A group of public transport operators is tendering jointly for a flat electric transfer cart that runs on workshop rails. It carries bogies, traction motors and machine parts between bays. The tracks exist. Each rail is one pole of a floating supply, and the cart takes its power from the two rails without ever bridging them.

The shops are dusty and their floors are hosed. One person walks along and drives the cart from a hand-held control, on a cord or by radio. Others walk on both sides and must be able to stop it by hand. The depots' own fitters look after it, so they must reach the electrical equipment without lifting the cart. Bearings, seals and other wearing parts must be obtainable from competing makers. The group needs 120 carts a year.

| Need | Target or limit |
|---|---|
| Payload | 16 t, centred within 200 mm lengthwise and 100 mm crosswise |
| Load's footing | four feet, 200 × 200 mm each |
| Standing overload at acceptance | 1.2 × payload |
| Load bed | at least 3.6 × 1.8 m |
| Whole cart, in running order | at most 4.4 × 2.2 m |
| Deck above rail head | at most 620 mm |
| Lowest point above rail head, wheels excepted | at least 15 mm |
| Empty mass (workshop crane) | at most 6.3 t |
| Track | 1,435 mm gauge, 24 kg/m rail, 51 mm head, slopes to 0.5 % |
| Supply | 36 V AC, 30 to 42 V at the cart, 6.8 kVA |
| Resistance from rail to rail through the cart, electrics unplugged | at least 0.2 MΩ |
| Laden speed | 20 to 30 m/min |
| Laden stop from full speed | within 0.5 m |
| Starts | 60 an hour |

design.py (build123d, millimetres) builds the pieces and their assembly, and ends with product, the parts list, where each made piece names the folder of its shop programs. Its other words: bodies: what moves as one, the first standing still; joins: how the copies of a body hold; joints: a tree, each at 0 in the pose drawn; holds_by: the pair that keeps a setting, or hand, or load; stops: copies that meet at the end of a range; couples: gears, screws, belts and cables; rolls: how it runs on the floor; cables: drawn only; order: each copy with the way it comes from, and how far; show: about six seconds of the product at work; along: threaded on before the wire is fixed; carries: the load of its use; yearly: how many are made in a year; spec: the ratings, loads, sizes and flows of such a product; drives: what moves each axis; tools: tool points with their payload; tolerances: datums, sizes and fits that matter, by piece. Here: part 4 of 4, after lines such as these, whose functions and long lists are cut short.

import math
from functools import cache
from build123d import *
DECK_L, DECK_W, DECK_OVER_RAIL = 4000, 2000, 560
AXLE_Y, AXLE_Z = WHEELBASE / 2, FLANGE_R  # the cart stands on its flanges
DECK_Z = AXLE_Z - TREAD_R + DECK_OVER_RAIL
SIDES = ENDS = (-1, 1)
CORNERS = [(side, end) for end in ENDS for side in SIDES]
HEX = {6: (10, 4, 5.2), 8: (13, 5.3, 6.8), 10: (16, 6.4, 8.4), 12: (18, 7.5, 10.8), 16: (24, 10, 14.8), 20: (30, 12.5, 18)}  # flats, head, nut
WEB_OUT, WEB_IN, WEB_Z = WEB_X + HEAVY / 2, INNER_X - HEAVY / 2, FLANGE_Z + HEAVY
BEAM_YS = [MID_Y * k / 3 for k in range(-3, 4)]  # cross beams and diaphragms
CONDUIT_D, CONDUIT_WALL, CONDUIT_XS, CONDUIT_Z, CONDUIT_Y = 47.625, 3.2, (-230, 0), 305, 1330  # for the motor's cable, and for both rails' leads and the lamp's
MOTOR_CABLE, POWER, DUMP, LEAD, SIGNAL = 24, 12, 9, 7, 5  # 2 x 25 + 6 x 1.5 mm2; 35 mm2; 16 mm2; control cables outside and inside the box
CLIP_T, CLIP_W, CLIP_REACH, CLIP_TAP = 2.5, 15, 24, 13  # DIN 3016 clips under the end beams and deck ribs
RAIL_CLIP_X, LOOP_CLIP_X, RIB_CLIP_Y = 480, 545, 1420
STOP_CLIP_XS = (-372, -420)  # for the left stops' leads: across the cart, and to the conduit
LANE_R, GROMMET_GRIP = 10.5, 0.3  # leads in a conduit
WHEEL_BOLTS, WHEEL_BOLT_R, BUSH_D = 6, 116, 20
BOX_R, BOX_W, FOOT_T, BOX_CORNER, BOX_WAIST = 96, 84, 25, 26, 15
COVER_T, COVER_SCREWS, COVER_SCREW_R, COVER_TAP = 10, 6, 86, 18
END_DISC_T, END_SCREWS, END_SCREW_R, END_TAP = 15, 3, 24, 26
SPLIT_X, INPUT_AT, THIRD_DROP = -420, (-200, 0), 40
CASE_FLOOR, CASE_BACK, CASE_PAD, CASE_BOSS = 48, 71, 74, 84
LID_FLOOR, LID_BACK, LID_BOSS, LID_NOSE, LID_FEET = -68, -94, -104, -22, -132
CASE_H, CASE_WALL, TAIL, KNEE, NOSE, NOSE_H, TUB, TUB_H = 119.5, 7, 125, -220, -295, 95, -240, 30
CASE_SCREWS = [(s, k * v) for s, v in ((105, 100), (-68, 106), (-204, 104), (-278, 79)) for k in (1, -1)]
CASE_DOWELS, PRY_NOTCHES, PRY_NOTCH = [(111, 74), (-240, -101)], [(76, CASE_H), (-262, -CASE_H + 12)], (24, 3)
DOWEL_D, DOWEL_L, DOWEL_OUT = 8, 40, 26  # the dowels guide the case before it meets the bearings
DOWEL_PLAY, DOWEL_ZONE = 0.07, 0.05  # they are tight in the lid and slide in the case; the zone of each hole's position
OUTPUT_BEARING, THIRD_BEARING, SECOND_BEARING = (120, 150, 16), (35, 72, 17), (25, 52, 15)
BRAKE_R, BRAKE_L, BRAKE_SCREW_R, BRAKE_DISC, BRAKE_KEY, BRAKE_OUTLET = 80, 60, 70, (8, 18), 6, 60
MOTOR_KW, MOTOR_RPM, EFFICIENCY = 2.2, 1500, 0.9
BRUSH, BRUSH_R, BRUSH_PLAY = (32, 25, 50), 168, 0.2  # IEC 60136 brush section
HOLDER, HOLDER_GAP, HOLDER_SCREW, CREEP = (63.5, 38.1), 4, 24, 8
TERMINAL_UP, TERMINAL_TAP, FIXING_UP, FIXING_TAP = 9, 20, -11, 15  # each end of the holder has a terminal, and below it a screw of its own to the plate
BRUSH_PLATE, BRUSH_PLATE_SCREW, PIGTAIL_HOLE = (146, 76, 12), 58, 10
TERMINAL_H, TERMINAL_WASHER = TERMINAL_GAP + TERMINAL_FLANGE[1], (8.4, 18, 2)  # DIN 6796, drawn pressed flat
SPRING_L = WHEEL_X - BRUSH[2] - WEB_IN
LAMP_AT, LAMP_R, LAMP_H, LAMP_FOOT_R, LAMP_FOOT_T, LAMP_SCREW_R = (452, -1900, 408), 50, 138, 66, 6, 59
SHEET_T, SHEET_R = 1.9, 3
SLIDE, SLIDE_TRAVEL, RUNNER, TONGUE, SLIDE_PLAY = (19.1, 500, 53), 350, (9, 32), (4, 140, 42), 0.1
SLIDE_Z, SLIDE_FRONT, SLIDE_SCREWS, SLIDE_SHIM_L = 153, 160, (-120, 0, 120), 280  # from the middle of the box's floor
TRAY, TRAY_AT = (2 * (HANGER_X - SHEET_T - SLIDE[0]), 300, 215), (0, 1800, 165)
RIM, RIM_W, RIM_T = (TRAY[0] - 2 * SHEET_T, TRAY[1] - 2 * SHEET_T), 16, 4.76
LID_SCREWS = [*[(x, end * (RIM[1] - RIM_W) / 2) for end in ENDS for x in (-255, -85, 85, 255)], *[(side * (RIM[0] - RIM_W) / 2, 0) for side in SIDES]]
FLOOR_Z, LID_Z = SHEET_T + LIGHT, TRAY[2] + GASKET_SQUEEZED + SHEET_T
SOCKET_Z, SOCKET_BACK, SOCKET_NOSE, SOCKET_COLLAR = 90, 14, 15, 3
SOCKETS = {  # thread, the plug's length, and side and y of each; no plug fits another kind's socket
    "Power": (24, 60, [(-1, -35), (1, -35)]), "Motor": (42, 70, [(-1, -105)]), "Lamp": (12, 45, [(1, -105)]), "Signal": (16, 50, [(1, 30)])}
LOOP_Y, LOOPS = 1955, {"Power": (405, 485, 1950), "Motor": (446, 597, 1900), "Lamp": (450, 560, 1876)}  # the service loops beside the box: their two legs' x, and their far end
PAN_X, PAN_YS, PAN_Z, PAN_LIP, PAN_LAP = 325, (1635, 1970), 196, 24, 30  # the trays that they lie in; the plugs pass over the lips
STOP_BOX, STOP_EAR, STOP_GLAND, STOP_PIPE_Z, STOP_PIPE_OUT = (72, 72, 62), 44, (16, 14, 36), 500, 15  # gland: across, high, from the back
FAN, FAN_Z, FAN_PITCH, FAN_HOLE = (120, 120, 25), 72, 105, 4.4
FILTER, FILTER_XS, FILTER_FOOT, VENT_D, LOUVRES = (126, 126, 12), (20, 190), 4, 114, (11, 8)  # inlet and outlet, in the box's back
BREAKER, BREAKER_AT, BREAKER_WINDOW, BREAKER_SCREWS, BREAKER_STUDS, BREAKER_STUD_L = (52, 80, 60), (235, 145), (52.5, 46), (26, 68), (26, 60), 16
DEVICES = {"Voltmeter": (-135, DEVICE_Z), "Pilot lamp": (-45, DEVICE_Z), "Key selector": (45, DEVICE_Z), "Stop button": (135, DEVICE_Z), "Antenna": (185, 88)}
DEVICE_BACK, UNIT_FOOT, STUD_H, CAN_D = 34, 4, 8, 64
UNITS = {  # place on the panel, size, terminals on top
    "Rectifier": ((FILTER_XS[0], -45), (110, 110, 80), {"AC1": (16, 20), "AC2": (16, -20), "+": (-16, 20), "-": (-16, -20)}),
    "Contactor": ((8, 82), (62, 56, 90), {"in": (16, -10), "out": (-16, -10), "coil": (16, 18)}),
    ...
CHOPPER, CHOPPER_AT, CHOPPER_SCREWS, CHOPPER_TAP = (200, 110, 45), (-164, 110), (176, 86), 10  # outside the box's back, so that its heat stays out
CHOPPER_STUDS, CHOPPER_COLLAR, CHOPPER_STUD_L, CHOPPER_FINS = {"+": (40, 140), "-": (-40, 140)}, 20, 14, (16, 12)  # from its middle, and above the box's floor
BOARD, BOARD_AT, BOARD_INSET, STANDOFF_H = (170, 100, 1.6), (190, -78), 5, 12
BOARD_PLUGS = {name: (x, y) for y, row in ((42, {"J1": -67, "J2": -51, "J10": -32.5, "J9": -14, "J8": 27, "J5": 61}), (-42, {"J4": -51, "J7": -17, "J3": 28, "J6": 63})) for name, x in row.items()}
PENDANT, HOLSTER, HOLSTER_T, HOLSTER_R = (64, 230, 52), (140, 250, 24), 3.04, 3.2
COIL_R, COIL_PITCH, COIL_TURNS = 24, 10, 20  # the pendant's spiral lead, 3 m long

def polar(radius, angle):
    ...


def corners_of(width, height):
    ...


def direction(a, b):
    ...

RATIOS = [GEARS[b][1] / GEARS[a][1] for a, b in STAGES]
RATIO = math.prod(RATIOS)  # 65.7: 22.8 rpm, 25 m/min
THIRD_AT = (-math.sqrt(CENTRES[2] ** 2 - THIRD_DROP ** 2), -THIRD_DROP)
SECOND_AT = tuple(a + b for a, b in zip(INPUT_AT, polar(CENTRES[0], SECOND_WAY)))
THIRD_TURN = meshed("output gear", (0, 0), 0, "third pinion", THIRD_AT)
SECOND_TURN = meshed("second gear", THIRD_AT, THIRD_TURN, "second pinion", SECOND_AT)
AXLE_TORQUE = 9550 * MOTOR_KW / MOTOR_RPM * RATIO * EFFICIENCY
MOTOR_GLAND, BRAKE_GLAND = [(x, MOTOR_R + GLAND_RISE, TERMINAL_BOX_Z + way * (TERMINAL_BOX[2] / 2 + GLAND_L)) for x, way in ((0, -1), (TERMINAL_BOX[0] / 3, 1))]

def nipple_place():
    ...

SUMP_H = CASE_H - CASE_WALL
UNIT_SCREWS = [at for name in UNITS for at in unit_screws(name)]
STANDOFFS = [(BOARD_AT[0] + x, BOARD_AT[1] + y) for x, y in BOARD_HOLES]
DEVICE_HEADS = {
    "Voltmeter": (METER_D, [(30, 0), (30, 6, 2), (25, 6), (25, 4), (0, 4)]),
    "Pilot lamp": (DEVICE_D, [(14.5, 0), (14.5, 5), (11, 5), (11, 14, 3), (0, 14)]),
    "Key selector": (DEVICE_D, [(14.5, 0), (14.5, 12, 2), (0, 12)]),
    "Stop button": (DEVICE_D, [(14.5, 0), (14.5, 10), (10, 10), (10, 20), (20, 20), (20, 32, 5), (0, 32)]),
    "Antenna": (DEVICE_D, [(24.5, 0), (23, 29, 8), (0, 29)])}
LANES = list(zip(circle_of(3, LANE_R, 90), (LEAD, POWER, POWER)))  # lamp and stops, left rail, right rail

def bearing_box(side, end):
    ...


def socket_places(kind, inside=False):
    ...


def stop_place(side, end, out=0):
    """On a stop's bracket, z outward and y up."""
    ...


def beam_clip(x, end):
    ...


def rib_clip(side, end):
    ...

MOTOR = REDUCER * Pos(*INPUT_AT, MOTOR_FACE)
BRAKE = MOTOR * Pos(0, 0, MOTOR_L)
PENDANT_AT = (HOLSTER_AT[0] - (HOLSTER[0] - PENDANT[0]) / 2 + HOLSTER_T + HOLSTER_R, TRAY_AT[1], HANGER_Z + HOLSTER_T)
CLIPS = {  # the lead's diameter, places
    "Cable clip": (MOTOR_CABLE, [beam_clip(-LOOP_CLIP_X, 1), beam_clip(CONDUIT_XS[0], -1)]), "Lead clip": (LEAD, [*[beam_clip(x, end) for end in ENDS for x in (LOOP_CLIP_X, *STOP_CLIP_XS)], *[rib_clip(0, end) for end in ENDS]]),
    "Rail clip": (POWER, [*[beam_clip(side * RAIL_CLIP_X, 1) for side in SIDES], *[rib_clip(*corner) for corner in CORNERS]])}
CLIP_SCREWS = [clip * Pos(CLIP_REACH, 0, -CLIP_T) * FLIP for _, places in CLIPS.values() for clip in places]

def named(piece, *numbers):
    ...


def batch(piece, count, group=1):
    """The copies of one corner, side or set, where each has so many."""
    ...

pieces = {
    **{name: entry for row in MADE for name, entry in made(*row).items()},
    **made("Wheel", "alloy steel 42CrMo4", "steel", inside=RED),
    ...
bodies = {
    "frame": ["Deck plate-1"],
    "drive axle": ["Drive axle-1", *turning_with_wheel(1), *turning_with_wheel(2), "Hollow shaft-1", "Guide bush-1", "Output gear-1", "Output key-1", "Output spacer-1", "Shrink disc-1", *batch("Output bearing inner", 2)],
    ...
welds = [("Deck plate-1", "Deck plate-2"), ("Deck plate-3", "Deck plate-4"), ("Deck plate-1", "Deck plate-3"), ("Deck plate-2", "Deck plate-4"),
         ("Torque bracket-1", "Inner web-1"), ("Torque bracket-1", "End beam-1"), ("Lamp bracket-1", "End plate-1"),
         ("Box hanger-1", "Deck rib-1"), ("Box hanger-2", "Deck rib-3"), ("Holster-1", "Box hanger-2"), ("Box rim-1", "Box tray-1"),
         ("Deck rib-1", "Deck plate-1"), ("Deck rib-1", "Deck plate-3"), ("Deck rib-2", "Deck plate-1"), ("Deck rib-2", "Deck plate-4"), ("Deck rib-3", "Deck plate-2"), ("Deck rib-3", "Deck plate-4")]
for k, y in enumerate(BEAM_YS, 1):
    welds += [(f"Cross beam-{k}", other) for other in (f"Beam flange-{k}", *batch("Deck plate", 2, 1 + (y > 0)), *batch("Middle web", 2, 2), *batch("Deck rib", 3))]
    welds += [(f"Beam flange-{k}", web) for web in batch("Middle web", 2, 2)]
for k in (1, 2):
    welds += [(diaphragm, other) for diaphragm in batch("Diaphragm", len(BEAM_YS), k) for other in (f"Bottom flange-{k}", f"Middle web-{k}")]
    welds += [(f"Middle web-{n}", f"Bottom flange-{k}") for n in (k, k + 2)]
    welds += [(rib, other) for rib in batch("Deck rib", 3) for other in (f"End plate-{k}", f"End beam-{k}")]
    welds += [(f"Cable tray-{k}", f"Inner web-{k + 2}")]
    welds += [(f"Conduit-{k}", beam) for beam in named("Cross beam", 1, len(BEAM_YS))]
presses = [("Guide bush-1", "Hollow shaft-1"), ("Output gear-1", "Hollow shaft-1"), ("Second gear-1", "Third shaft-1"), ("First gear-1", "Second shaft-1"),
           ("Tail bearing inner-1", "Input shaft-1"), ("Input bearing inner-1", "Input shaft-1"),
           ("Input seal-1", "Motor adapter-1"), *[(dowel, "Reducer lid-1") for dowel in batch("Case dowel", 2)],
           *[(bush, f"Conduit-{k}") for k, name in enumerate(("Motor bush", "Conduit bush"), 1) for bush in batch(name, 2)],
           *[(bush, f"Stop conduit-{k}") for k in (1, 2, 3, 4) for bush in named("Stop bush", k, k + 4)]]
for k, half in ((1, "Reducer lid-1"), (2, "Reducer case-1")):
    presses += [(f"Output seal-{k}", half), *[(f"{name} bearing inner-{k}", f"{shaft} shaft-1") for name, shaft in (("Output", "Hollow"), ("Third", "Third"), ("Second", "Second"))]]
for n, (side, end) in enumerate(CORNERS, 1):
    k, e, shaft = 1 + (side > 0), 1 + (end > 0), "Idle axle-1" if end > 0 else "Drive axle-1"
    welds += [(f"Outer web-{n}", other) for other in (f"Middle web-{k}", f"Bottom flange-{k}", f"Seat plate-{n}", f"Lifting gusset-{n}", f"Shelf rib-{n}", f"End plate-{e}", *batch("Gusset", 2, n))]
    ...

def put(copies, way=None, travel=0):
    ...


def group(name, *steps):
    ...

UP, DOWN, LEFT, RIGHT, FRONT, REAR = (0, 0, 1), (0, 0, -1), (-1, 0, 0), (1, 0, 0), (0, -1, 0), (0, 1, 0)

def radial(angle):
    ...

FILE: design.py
def girder_steps(k):
    out, inward, both = (SIDES[k - 1], 0, 0), (-SIDES[k - 1], 0, 0), (k, k + 2)
    return [group(f"girder {k}", put(f"Bottom flange-{k}"), put(batch("Diaphragm", len(BEAM_YS), k), UP, 450), put(f"Middle web-{k}", out, 80), put(f"Middle web-{k + 2}", inward, 80),
                  put(named("Outer web", *both), out, 80), put(named("Inner web", *both), inward, 80),
                  *[step for n, end in zip(both, ENDS) for step in (put(f"Seat plate-{n}", (0, end, -1), 450), put(batch("Seat pad", 2, n), out, 120))],
                  put(named("Toe", *both), out, 80), put(named("Lifting gusset", *both), out, 80), put([*batch("Gusset", 2, k), *batch("Gusset", 2, k + 2)], out, 150), put(named("Shelf rib", *both), out, 150)),
            put(f"@girder {k}", out, 500)]


def wheel_steps(n):
    out, inward = (CORNERS[n - 1][0], 0, 0), (-CORNERS[n - 1][0], 0, 0)
    rings, screws = batch("Locating ring", 2, (n + 1) // 2) if out == LEFT else [], [batch("Cover screw", COVER_SCREWS, 2 * n - k) for k in (1, 0)]
    way = tuple(bearing_box(*CORNERS[n - 1]).position - (bearing_box(*CORNERS[n - 1]) * nipple_place()).position)
    return [group(f"wheel {n}", put(f"Hub-{n}"), put(f"Insulating disc-{2 * n - 1}", out, 60), put(f"Insulating sleeve-{n}", out, 60), put(f"Wheel-{n}", out, 100),
                  put(batch("Insulating bush", WHEEL_BOLTS, n), out, 80), put(f"Insulating disc-{2 * n}", out, 40), put(f"Clamp ring-{n}", out, 40),
                  put(batch("Wheel bolt", WHEEL_BOLTS, n), inward, 150), put(batch("Wheel nut", WHEEL_BOLTS, n), out, 40)),
            put(f"@wheel {n}", out, 250), put(f"Journal sleeve-{n}", out, 120),
            group(f"box {n}", put(f"Seal cover-{n}"), put(f"Axle seal-{n}", out, 50), put(f"Bearing box-{n}", out, 40), put(screws[0], inward, 40),
                  put(f"Grease nipple-{n}", [-v / BOX_R for v in way], 100), *[put(ring, out, 80) for ring in rings[:1]], put([f"Axle bearing inner-{n}", f"Axle bearing outer-{n}"], out, 80)),
            put(f"@box {n}", out, 100), put(f"End disc-{n}", out, 40), put(batch("End screw", END_SCREWS, n), out, 60),
            *[put(ring, out, 40) for ring in rings[1:]], put(f"Blind cover-{n}", out, 40), put(screws[1], out, 40)]


def bearing(name, k=1):
    return [f"{name} bearing inner-{k}", f"{name} bearing outer-{k}"]


def shaft_group(shaft, gear, bearings, turned, way, *first):
    """Each bearing is pressed on by its inner ring, with the shaft's other end on the anvil."""
    return group(f"{shaft} shaft", put(f"{shaft} shaft-1"), *first, put(f"{gear} key-1", radial(turned), 40), put(f"{gear} gear-1", way, 120), put(f"{gear} spacer-1", way, 120),
                 put(bearing(bearings), LEFT, 120), put(bearing(bearings, 2), RIGHT, 120))


def into_mesh(shaft, at, mate_at):
    """A shaft goes into mesh from the side, as its bearings don't pass the gear before it."""
    return put(f"@{shaft} shaft", [round(v, 4) for v in radial(direction(mate_at, at))], 150)


# The shafts stand at their centres in an open-sided nest, motor side down, while the lid slides over their outer rings; the case goes on with the lid on its feet.
# The input bearing doesn't pass the case: it goes on afterwards, warmed to 100 C, without force.
reducer_steps = [
    shaft_group("Hollow", "Output", "Output", 0, LEFT, put("Guide bush-1", RIGHT, 30)), put("@Hollow shaft"),
    shaft_group("Third", "Second", "Third", THIRD_TURN, RIGHT), into_mesh("Third", THIRD_AT, (0, 0)),
    shaft_group("Second", "First", "Second", SECOND_TURN, RIGHT), into_mesh("Second", SECOND_AT, THIRD_AT),
    group("Input shaft", put("Input shaft-1"), put(bearing("Tail"), LEFT, 40)), into_mesh("Input", INPUT_AT, SECOND_AT),
    group("lid", put("Reducer lid-1"), put(batch("Case dowel", 2), RIGHT, 30)), put("@lid", LEFT, 180),
    put("Reducer case-1", RIGHT, 180), put(batch("Case screw", len(CASE_SCREWS)), RIGHT, 180),
    put("Output seal-1", LEFT, 80), put("Output seal-2", RIGHT, 100),
    put(bearing("Input"), RIGHT, 80), put("Motor adapter-1", RIGHT, 100), put(batch("Adapter screw", 4), RIGHT, 120), put("Input seal-1", RIGHT, 60),
    put("Breather-1", UP, 30), put("Drain plug-1", DOWN, 30), put("Drain plug-2", REAR, 30), put("Rating plate-1", FRONT, 60)]


def pickup_steps(n):
    """After the wheelsets, as the spring pushes the brush out; the first one passes behind the reducer, and the rear ones inside the cable trays."""
    side, end = CORNERS[n - 1]
    way_out = [[-side * 90, 0, 0], *([[0, 90, 0], [800, 0, 0], [0, 0, -60], [0, -750, 0]] if n == 1 else [[0, 0, -60], *[[-side * 350, 0, 0]] * (end > 0), [0, end * 200, 0], [0, 0, -350]])]
    out, inward = (side, 0, 0), (-side, 0, 0)
    return [group(f"pickup {n}", put(f"Brush holder-{n}"), put(f"Brush plate-{n}", inward, 20),
                  *[put(batch(part, 2, n), inward, 50) for part in ("Holder washer", "Holder screw", "Terminal bush", "Terminal washer", "Terminal screw")],
                  put(f"Brush spring-{n}", out, 90), put(f"Carbon brush-{n}", out, 60)),
            {"put": [f"@pickup {n}"], "path": way_out}, *[{"put": batch(part, 2, n), "path": way_out} for part in ("Brush washer", "Brush screw")]]


def corner_steps(n):
    side, end = CORNERS[n - 1]
    return [put(batch("Seat shim", 2, n), (side, 0, 0), 150), put(f"Box washer-{n}", (side, 0, 0), 150), put(batch("Box nut", 2, n), (side, 0, 0), 150),
            *[put(f"{name}-{2 * n - k}", way, 320) for name in ("Foot washer", "Box bolt") for k, way in ((1, DOWN), (0, (0, end, 0)))]]


def sockets(part, way, side):
    """The sockets, rings or plugs in one wall of the box, put from outside (1) or inside (-1)."""
    return put([f"{kind} {part}-{n}" for kind, (*_, places) in SOCKETS.items() for n, place in enumerate(places, 1) if place[0] == side], (way * side, 0, 0), 20)


panel_steps = [put("Mounting panel-1"), put([f"{name}-1" for name in UNITS], UP, 120), put(batch("Unit screw", len(UNIT_SCREWS)), UP, 130), put(batch("Standoff", len(STANDOFFS)), UP, 130),
               put("Relay board-1", UP, 120), put(batch("Board screw", len(STANDOFFS)), UP, 120)]
box_steps = [
    put("Box tray-1"), put("Box rim-1", UP, 20), put("Handle-1", REAR, 20), put(batch("Handle screw", 2), FRONT, 30),
    *[step for k, side in enumerate(SIDES, 1) for step in (put([f"Slide rail-{k}", f"Slide runner-{k}"], (side, 0, 0), 30),
                                                        {"put": batch("Slide screw", len(SLIDE_SCREWS), k), "path": [[-side * 40, 0, 0], [0, 0, 100]]})],
    put("Brake chopper-1", FRONT, 30), put(batch("Chopper screw", 4), REAR, 30), group("panel", *panel_steps), put("@panel", UP, 230), put(batch("Panel screw", 4), DOWN, 20),
    {"put": ["Fan-1"], "path": [[0, RIM_W + 2, 0], [0, 0, 220]]}, put(batch("Filter", 2), FRONT, 20), put([*batch("Fan screw", 4), *batch("Filter screw", 4)], FRONT, 30),
    put([f"{name}-1" for name in DEVICE_HEADS], REAR, 80), put(["Meter ring-1", *batch("Device ring", len(DEVICES) - 1)], FRONT, 45),
    {"put": ["Breaker-1"], "path": [[0, -45, 0], [0, 0, 130]]}, put(batch("Breaker screw", 4), REAR, 20), *[sockets(part, way, side) for part, way in (("socket", 1), ("ring", -1)) for side in SIDES],
    put("Lid gasket-1", UP, 20), put("Box lid-1", UP, 50), put(batch("Lid screw", len(LID_SCREWS)), UP, 30)]
plug_steps = [sockets("plug", 1, side) for side in SIDES]
bodies["drawer"] = [copy for step in box_steps + panel_steps + plug_steps for copy in step.get("put", []) if not copy.startswith(("@", "Slide rail"))]

COVERED_CLIPS, COVERED_SCREWS = named("Lead clip", 2, 3), named("Clip screw", 4, 5)  # the reducer hides them, so they go in before it, with their leads

# The cart is built lying on its deck; the frame is painted before the grommets go in. It is turned over at the end, and the reducer filled.
order = [
    put("Deck plate-1"), put("Deck plate-2", RIGHT, 50), put("Deck plate-3", REAR, 50), put("Deck plate-4", REAR, 50), put(batch("Deck rib", 3), DOWN, 50),
    put([*batch("Cross beam", len(BEAM_YS)), *batch("End beam", 2)], DOWN, 200), put(batch("Beam flange", len(BEAM_YS)), DOWN, 50), put(batch("Conduit", 2), FRONT, 3400),
    *girder_steps(1), *girder_steps(2), put("Torque bracket-1", DOWN, 300), put(batch("Box hanger", 2), DOWN, 450), put("Holster-1", DOWN, 200),
    put(batch("Cable tray", 2), DOWN, 200), *[put(named(name, k, k + 2), way, travel) for name, travel in (("Stop conduit", 420), ("Stop bracket", 120)) for k, way in ((1, LEFT), (2, RIGHT))],
    put("End plate-1", FRONT, 50), put("End plate-2", REAR, 50), put("Lamp bracket-1", DOWN, 350), put("Skirt-1", LEFT, 50), put("Skirt-2", RIGHT, 50),
    *[put([f"Motor bush-{k}", f"Conduit bush-{k}"], way, 30) for k, way in ((1, FRONT), (2, REAR))], put(named("Stop bush", 2, 4, 5, 7), LEFT, 30), put(named("Stop bush", 1, 3, 6, 8), RIGHT, 30),
    put(COVERED_CLIPS, DOWN, 25), put(COVERED_SCREWS, DOWN, 25),
    group("idle wheelset", put("Idle axle-1"), *wheel_steps(3), *wheel_steps(4)), put("@idle wheelset", DOWN, 400),
    group("drive wheelset", put("Drive axle-1"), group("reducer", *reducer_steps), put("@reducer", LEFT, 660), put("Shrink disc-1", LEFT, 400), *wheel_steps(1), *wheel_steps(2),
          put(["Motor stator-1", "Motor rotor-1", "Motor band-1"], RIGHT, 80), *[{"put": batch(name, 2, k), "path": [[x, 0, 0], [0, 0, z]]} for name, x in (("Motor bolt", 50), ("Motor nut", -25)) for k, z in ((1, 150), (2, -150))],
          put(["Brake body-1", "Brake disc-1"], RIGHT, 50), put(batch("Brake screw", 3), RIGHT, 90)), put("@drive wheelset", DOWN, 400),
    *[step for n in (1, 2, 3, 4) for step in corner_steps(n)],
    put("Buffer-2", FRONT, 280), put("Buffer washer-2", FRONT, 280), put("Rod tube-1", FRONT, 280), put("Torque rod-1", DOWN, 400), {"put": ["Rod nut-1"], "path": [[0, 0, 30], [0, -110, 0], [0, 0, -450]]},
    put("Buffer-1", DOWN, 200), put("Buffer washer-1", DOWN, 200), put("Rod nut-2", DOWN, 200), *[step for n in (1, 2, 3, 4) for step in pickup_steps(n)],
    put([copy for name, (_, places) in CLIPS.items() for copy in batch(name, len(places)) if copy not in COVERED_CLIPS], DOWN, 25),
    put([copy for copy in batch("Clip screw", len(CLIP_SCREWS)) if copy not in COVERED_SCREWS], DOWN, 25),
    put("Warning lamp-1", DOWN, 420), put(batch("Lamp screw", 3), DOWN, 420),
    *[step for n, (side, _) in enumerate(CORNERS, 1) for step in (put([f"Stop station-{n}", f"Stop head-{n}"], (side, 0, 0), 120), put(batch("Station screw", 2, n), (side, 0, 0), 120))],
    group("electrical box", *box_steps), put("@electrical box", REAR, 560), put(batch("Slide shim", 2), REAR, 360),
    *[put(batch("Hanger bolt", len(SLIDE_SCREWS), k), way, 30) for k, way in ((1, LEFT), (2, RIGHT))], *plug_steps, {"put": ["Pendant-1"], "path": [[0, 0, 30], [0, 340, 0]]}]


def in_box(x, y, z):
    return Vector(TRAY_AT) + (x, y, z)


def bent_round(diameter, corners):
    """Points and headings of a lead that runs straight from corner to corner, and bends on a little over three diameters."""
    corners = [Vector(corner) for corner in corners]
    ways = [(b - a).normalized() for a, b in zip(corners, corners[1:])]
    points = [(corners[0], ways[0])]
    for corner, before, after in zip(corners[1:], ways, ways[1:]):
        reach = 3.1 * diameter * math.tan(math.radians(before.get_angle(after)) / 2)
        points += [(corner - before * reach, before), (corner + after * reach, after)] if reach > 1 else [(corner, after)]
    return [*points, (corners[-1], ways[-1])]


def cable(diameter, colour, points, on_drawer=0):
    """on_drawer: how many of its first points move with the box."""
    return {"d": diameter, "finish": f"{colour} rubber",
            "through": [["drawer" if k < on_drawer else "frame", [round(v, 1) for v in at], [round(v, 3) for v in heading]] for k, (at, heading) in enumerate(points)]}


def lead(diameter, colour, corners, on_drawer=0):
    return cable(diameter, colour, bent_round(diameter, corners), on_drawer)


def terminal(name, k=0):
    """Where a lead meets a unit, a plug of the board or the back of something in the box's walls, and the way it leaves."""
    front = TRAY[1] / 2
    if name in BOARD_PLUGS:
        return in_box(*(a + b for a, b in zip(BOARD_AT, BOARD_PLUGS[name])), FLOOR_Z + STANDOFF_H + BOARD[2]), UP
    if name in DEVICES:
        return in_box(DEVICES[name][0] + 6 * k, front - DEVICE_BACK, DEVICES[name][1]), FRONT
    if name in SOCKETS:  # k: the side, or for the motor the pole's place
        (side, y), (across, up) = (SOCKETS[name][2][0], k) if name == "Motor" else (SOCKETS[name][2][k], (0, 0))
        return in_box(side * (TRAY[0] / 2 - SOCKET_BACK), y + across, SOCKET_Z + up), (-side, 0, 0)
    if name == "Breaker":  # the rails come in on the upper studs
        x, z = corners_of(*BREAKER_STUDS)[k]
        return in_box(BREAKER_AT[0] + x, front - SHEET_T - BREAKER[2] - BREAKER_STUD_L, BREAKER_AT[1] - z), FRONT
    if name == "Chopper":
        return in_box(CHOPPER_AT[0] + CHOPPER_STUDS[k][0], CHOPPER_STUD_L - front, CHOPPER_STUDS[k][1]), REAR
    if name == "Fan":
        return in_box(FILTER_XS[0] + FAN[0] / 2, SHEET_T + FAN[2] / 2 - front, FAN_Z), RIGHT
    at, size, studs = UNITS[name]
    return in_box(at[0] + studs[k][0], at[1] + studs[k][1], FLOOR_Z + size[2] + STUD_H), UP


def link(diameter, colour, start, stop, height=0, *between):
    """A lead inside the box: it rises from a stud or plug to that height, or leaves a wall by a bend's length, and passes the corners between."""
    first, last = [[at, Vector(at.X, at.Y, TRAY_AT[2] + height) if way == UP else at + Vector(way) * 4 * diameter] for at, way in (terminal(*start), terminal(*stop))]
    points = bent_round(diameter, [*first, *[in_box(*corner) for corner in between], *last[::-1]])
    return cable(diameter, colour, points, len(points))


def in_clip(clip, diameter):
    return (clip * Pos(0, 0, -CLIP_T - diameter / 2)).position


def plug_tail(kind, k=0):
    return (socket_places(kind)[k] * Pos(0, 0, SOCKETS[kind][1])).position


def service_loop(kind, k, diameter):
    """From a plug down into the cable tray, and round a loop on its floor that lets the box run out."""
    side, tail, (inner, outer, far), z = SOCKETS[kind][2][k][0], plug_tail(kind, k), LOOPS[kind], PAN_Z + HOLSTER_T + diameter / 2
    return [tail, Vector(side * inner, tail.Y, tail.Z), Vector(side * inner, far, z), Vector(side * outer, far, z)]


def brush_terminal(side, end, way):
    """On the screw toward the cart's end (1) or its middle (-1)."""
    return Vector(side * (WEB_IN - BRUSH_PLATE[2] - TERMINAL_H - TERMINAL_WASHER[2] - HEX[8][1]), end * (AXLE_Y + way * HOLDER_SCREW), AXLE_Z + BRUSH_R + TERMINAL_UP)


def pigtail(side, end):
    """With slack for half the brush's length, and on to the outer screw."""
    screw, y, z = brush_terminal(side, end, 1), end * AXLE_Y, AXLE_Z + BRUSH_R
    return [(side * (WEB_IN + SPRING_L), y, z), (screw.X - side * 44, y, z), (screw.X - side * 44, y, screw.Z + 45), screw + (0, 0, 45), screw]


def rail_lead(k, side):
    clip, screw = in_clip(beam_clip(side * RAIL_CLIP_X, 1), POWER), brush_terminal(side, 1, 1)
    return [*service_loop("Power", k, POWER), clip + (0, 40, 0), clip, clip + (0, -20, 0), (clip.X, screw.Y, screw.Z + 3), screw]


def front_lead(side):
    """Joins the two brushes of one rail; both rails' leads share a conduit, so that their fields cancel."""
    x, z = LANES[1 + (side > 0)][0]
    ends = [[screw, screw - (side * 90, 0, 0), clip + (side * 50, 0, 0), clip, clip - (side * 60, 0, 0), (CONDUIT_XS[1] + x, clip.Y, CONDUIT_Z + z)]
            for screw, clip in [(brush_terminal(side, end, -1), in_clip(rib_clip(side, end), POWER)) for end in ENDS]]
    return [*ends[1], *ends[0][::-1]]


def motor_cable():
    loop, gland = service_loop("Motor", 0, MOTOR_CABLE), (MOTOR * Pos(*MOTOR_GLAND)).position
    rear, front = [in_clip(clip, MOTOR_CABLE) for clip in CLIPS["Cable clip"][1]]
    return [*loop, loop[-1] - (0, 110, 0), rear + (0, 50, 0), rear, rear - (0, 55, 0), *[(front.X, end * (CONDUIT_Y + 60), CONDUIT_Z) for end in (1, -1)], front + (0, 60, 0), (front.X, gland.Y, front.Z), gland]


def to_stop(side, end, out, inner=LOOPS["Lamp"][1]):
    """From inside the girder through a stop's conduit, and down into its gland toward the cart's end (1) or its middle (-1)."""
    gland = (stop_place(side, end) * Pos(side * end * out * LANE_R, STOP_BOX[1] / 2 + STOP_GLAND[1], STOP_GLAND[2])).position
    return [Vector(side * inner, gland.Y, STOP_PIPE_Z), Vector(gland.X, gland.Y, STOP_PIPE_Z), gland]


def left_stop_leads(end):
    """From the left stop at that end: under the middle rib to the right one, and to the conduit. Both pass over the box's slides or the motor's cable."""
    right, *left = [in_clip(beam_clip(x, end), LEAD) for x in (LOOP_CLIP_X, *STOP_CLIP_XS)]
    middle, outward, mouth = in_clip(rib_clip(0, end), LEAD), Vector(0, end, 0), (end * (CONDUIT_Y + 45), CONDUIT_Z + LANE_R)
    across, along = [[*to_stop(-1, end, out, -clip.X)[::-1], clip + outward * 40, clip, clip - outward * 20, clip + (0, -80 * end, 43)] for clip, out in zip(left, (1, -1))]
    return ([*across, middle - (60, 0, 0), middle, middle + (60, 0, 0), right - outward * 55, right, right + outward * 55, *to_stop(1, end, -1)],
            [*along, (CONDUIT_XS[1] - 60, *mouth), (CONDUIT_XS[1], *mouth)])


def lamp_leads():
    """Four cores, two for the stops and two for the lamp: from the box to the rear stops, right and left, on to the front ones, left and right, and on to the lamp."""
    (rear, to_front), (front, to_rear) = left_stop_leads(1), left_stop_leads(-1)
    return [[*service_loop("Lamp", 0, LEAD), *to_stop(1, 1, 1)], rear, [*to_front, *to_rear[::-1]], front, [*to_stop(1, -1, 1)[::-1], (*LAMP_AT[:2], STOP_PIPE_Z), LAMP_AT]]

def brake_lead():
    outlet, over = [BRAKE * Pos(*polar(radius, BRAKE_OUTLET), BRAKE_DISC[1] + 26) for radius in (BRAKE_R + 8, BRAKE_R + 50)]
    return [place.position for place in (MOTOR * Pos(*BRAKE_GLAND), MOTOR * Pos(*BRAKE_GLAND) * Pos(0, 0, 15), over, outlet)]


def pendant_lead():
    """From its plug round the holster's end, coiled beside the pendant, and into the pendant's end."""
    (x, y, z), tail = PENDANT_AT, plug_tail("Signal")
    coil_x, coil_z, start, end = x + PENDANT[0] / 2 + COIL_R + 8, z + COIL_R + 5, y + COIL_PITCH * COIL_TURNS / 2, y - PENDANT[1] / 2
    turns = [((coil_x + s * COIL_R, start - COIL_PITCH * k / 4, coil_z + c * COIL_R), (c, -0.07, -s)) for k, (s, c) in enumerate([(0, 1), (1, 0), (0, -1), (-1, 0)] * COIL_TURNS)]
    top, pendant_z = coil_z + COIL_R, z + PENDANT[2] / 2 + 4
    into = bent_round(LEAD, [tail, tail + (30, 0, 0), (tail.X + 30, LOOP_Y + 10, tail.Z), (coil_x - 25, LOOP_Y + 10, top), (coil_x - 25, start, top), (coil_x, start, top)])
    return [*into, *turns[1:], *bent_round(LEAD, [(coil_x, start - COIL_PITCH * COIL_TURNS, top), (coil_x + 25, start - COIL_PITCH * COIL_TURNS, top), (coil_x + 25, end - 35, top), (x, end - 35, pendant_z), (x, end, pendant_z)])]


# Leads are rubber for 90 C (35 mm2 bears 150 A), and end on their studs and screws without the crimped lugs
# Supply rails; all are extra-low voltage and float, so the frame carries no current and needs no earth:
#   36 V AC, 122 A rms at the motor's rating (the bridge conducts in peaks): the two rails, from the 6.8 kVA floor transformer (they belong to the building)
#     > wheels > brushes (two a rail) > plugs > 125 A breaker > rectifier.
#   DC bus, 35 to 44 V at the rating as the cart is far from the feed or near it, with 103 A of ripple: rectifier > contactor > capacitor bank > 100 A fuse > controller.
#     The bank fills through the contactor's resistor, and the controller closes the contactor only then.
#     The bridge takes nothing back, so a chopper across the controller's B+ and B- burns the 2.1 kJ of a laden stop. It comes in at 62 V, over the 58 V that the highest rail voltage
#     leaves on the bank, and takes 5.7 kW, more than the motor returns at 152 A; a stop every half minute is 70 W.
#   24 V DC, 5 A: breaker > 6 mm2 taps > 6 A control fuse > converter > relay board J1. Converter and voltmeter each have a lead from both poles of that fuse.
# Loads and inputs:
#   motor: armature (76 A) and field from the controller, which reverses the field, holds the current to 152 A, and to the rating after 20 s. Its commands come from J4.
#   brake (1.25 A, J5): switched by the controller, which lifts it once the motor pulls, and sets it after it has ramped the cart to a stand.
#     Its coil and the contactor's discharge into 39 V suppressors, so that the brake sets in some 0.06 s.
#   beacon (J6): on from the moment a travel key is pressed, a second before the controller starts, until the brake has set again.
#   contactor (J7): switched by the controller. Fan and pilot lamp: J9.
#   stop chain: stop button (J2) > the four stops on the sides (J6) > pendant's stop (J3) > motor's thermal switch (J5) > key selector (J10), which gives power and the speed line to the pendant (J3)
#     or to the receiver (J8), never both > in radio use the receiver's stop relay, which opens on the transmitter's stop or a lost signal > start latch.
#     Brake, contactor and travel signals are fed from its end, so any stop cuts the motor and sets the brake.
#     The latch pulls in only as start is let go, and only if no travel key is down: nothing moves again before start and a fresh travel key, and a stuck key arms nothing.
LINKS = [
    (POWER, "black", ("Power", 0), ("Breaker", 0), 0, (-238, -35, 195)), (POWER, "black", ("Power", 1), ("Breaker", 1), 0, (248, -35, 175)),
    (POWER, "black", ("Breaker", 2), ("Rectifier", "AC1"), 140), (POWER, "black", ("Breaker", 3), ("Rectifier", "AC2"), 150),
    (POWER, "red", ("Rectifier", "+"), ("Contactor", "in"), 150), (POWER, "red", ("Contactor", "out"), ("Capacitor", "+ in"), 162), (POWER, "blue", ("Rectifier", "-"), ("Capacitor", "- in"), 162),
    (POWER, "red", ("Capacitor", "+ out"), ("Fuse", "in"), 180), (POWER, "red", ("Fuse", "out"), ("Controller", "B+"), 140), (POWER, "blue", ("Capacitor", "- out"), ("Controller", "B-"), 162),
    (DUMP, "red", ("Controller", "B+"), ("Chopper", "+"), 140), (DUMP, "blue", ("Controller", "B-"), ("Chopper", "-"), 140),
    (POWER, "red", ("Motor", (10, 7)), ("Controller", "A1"), 165, (-230, -95, 165)), (POWER, "blue", ("Motor", (-10, 7)), ("Controller", "A2"), 165, (-230, -115, 165)),
    (SIGNAL, "black", ("Motor", (8, -3)), ("Controller", "field"), 110),
    (SIGNAL + 1, "black", ("Breaker", 2), ("Control fuse", "in1"), 100), (SIGNAL + 1, "black", ("Breaker", 3), ("Control fuse", "in2"), 100),
    (SIGNAL, "black", ("Control fuse", "out1"), ("Converter", "in1"), 95), (SIGNAL, "black", ("Control fuse", "out2"), ("Converter", "in2"), 95),
    (SIGNAL, "black", ("Control fuse", "out1"), ("Voltmeter", -1), 108, (100, -20, 108)), (SIGNAL, "black", ("Control fuse", "out2"), ("Voltmeter", 1), 115, (100, -10, 115)),
    (3, "black", ("Receiver", "aerial"), ("Antenna",), 88),
    (SIGNAL, "grey", ("J1",), ("Converter", "out"), 70), (SIGNAL, "grey", ("J2",), ("Stop button",), 160), (SIGNAL, "grey", ("J10",), ("Key selector",), 170),
    (SIGNAL, "grey", ("J9",), ("Pilot lamp",), 140, (100, 40, 140)), (SIGNAL, "grey", ("J9",), ("Fan",), 70), (SIGNAL, "grey", ("J8",), ("Receiver", "signal"), 100),
    (SIGNAL, "grey", ("J5",), ("Motor", (-8, -3)), 95, (-60, -90, 95)), (SIGNAL, "grey", ("J4",), ("Controller", "signal"), 120), (SIGNAL, "grey", ("J7",), ("Contactor", "coil"), 190),
    (SIGNAL, "grey", ("J3",), ("Signal",), 60, (270, -10, 60)), (SIGNAL, "grey", ("J6",), ("Lamp",), 60)]
cables = [
    *[lead(POWER, "black", rail_lead(k, side), 3) for k, side in enumerate(SIDES)], *[lead(POWER, "black", front_lead(side)) for side in SIDES],
    *[lead(8, "#b8733a", pigtail(*corner)) for corner in CORNERS],
    lead(MOTOR_CABLE, "black", motor_cable(), 3), lead(LEAD, "black", brake_lead()), *[lead(LEAD, "black", corners, moving) for corners, moving in zip(lamp_leads(), (3, 0, 0, 0, 0))],
    cable(LEAD, "black", pendant_lead(), 3),
    *[link(*row) for row in LINKS]]


def hinge(name, at=(0, 0), end=-1):
    return {"name": name, "type": "hinge", "on": "frame", "moves": name, "at": [0, end * AXLE_Y + at[0], AXLE_Z + at[1]], "axis": [1, 0, 0]}


def dowel_holes(way, floor):
    """Each half of the reducer has them placed from its joint and its output seat."""
    holes = [[*at, way * DOWEL_D] for at in CASE_DOWELS]
    return {"datums": [[(TAIL + SUMP_H) / 2, 0, 0], [0, 0, floor + way * OUTPUT_BEARING[2] / 2], holes[1]], "features": [{"at": at, "size": "H7", "position": DOWEL_ZONE} for at in holes]}


PAYLOAD, SLIDE_PAIR = 16000, ["Slide rail-1", "Slide runner-1"]
product = {
    "name": "KPDZ-16T rail-fed electric transfer cart",
    "yearly": 120,
    "pieces": pieces,
    "bodies": bodies,
    "joins": [*[[*pair, "weld"] for pair in welds], *[[*pair, "press"] for pair in presses], ["Shrink disc-1", "Hollow shaft-1", "clamp"], ["Hollow shaft-1", "Drive axle-1", "clamp"],
              ["Lid gasket-1", "Box rim-1", "glue"], ["Rating plate-1", "Reducer case-1", "glue"], ["Pendant-1", "Holster-1", "rests"]],
    "joints": [hinge("drive axle"), hinge("idle axle", end=1), hinge("third shaft", THIRD_AT), hinge("second shaft", SECOND_AT), hinge("motor", INPUT_AT),
               {"name": "drawer", "type": "slide", "on": "frame", "moves": "drawer", "at": list(in_box(0, 0, SLIDE_Z)), "axis": list(REAR), "range": [0, SLIDE_TRAVEL], "holds_by": SLIDE_PAIR}],
    "stops": [{"joint": "drawer", "at": at, "between": SLIDE_PAIR} for at in (0, SLIDE_TRAVEL)],
    "couples": [{"follows": "third shaft", "drive": "drive axle", "ratio": -RATIOS[2], "between": ["Third shaft-1", "Output gear-1"]},
                {"follows": "second shaft", "drive": "third shaft", "ratio": -RATIOS[1], "between": ["Second shaft-1", "Second gear-1"]},
                {"follows": "motor", "drive": "second shaft", "ratio": -RATIOS[0], "between": ["Input shaft-1", "First gear-1"]}],
    "rolls": {"along": [0, -1, 0], "wheels": [["drive axle", "Wheel-1", "Wheel-2"], ["idle axle", "Wheel-3", "Wheel-4"]], "driven_by": "drive axle"},
    "drives": [{"joint": "drive axle", "by": ["Motor stator-1", "Motor rotor-1"], "rated": round(AXLE_TORQUE), "peak": round(2 * AXLE_TORQUE), "speed": round(6 * MOTOR_RPM / RATIO), "brake": True}],  # pulls 4.7 kN; the brake holds 9.4 kN
    "tools": [{"on": "Deck plate-1", "at": [0, 0, DECK_Z], "payload_kg": PAYLOAD}],
    "carries": [{"on": batch("Deck plate", 4), "newtons": round(9.81 * PAYLOAD)}],
    "tolerances": {"Reducer case": dowel_holes(1, CASE_FLOOR), "Reducer lid": dowel_holes(-1, LID_FLOOR)},
    "cables": cables,
    "order": order,
    "show": [{"light": True, "seconds": 0.5}, {"move": {"drive axle": 400}, "seconds": 3}, {"move": {"drive axle": 0}, "seconds": 3}],
    "spec": {"size": [DECK_L, DECK_W, DECK_Z], "grams": 5500000, "volts": 36, "watts": 3100,
             "loads": [{"joint": "drive axle", "newton_metres": round(AXLE_TORQUE)}]}}
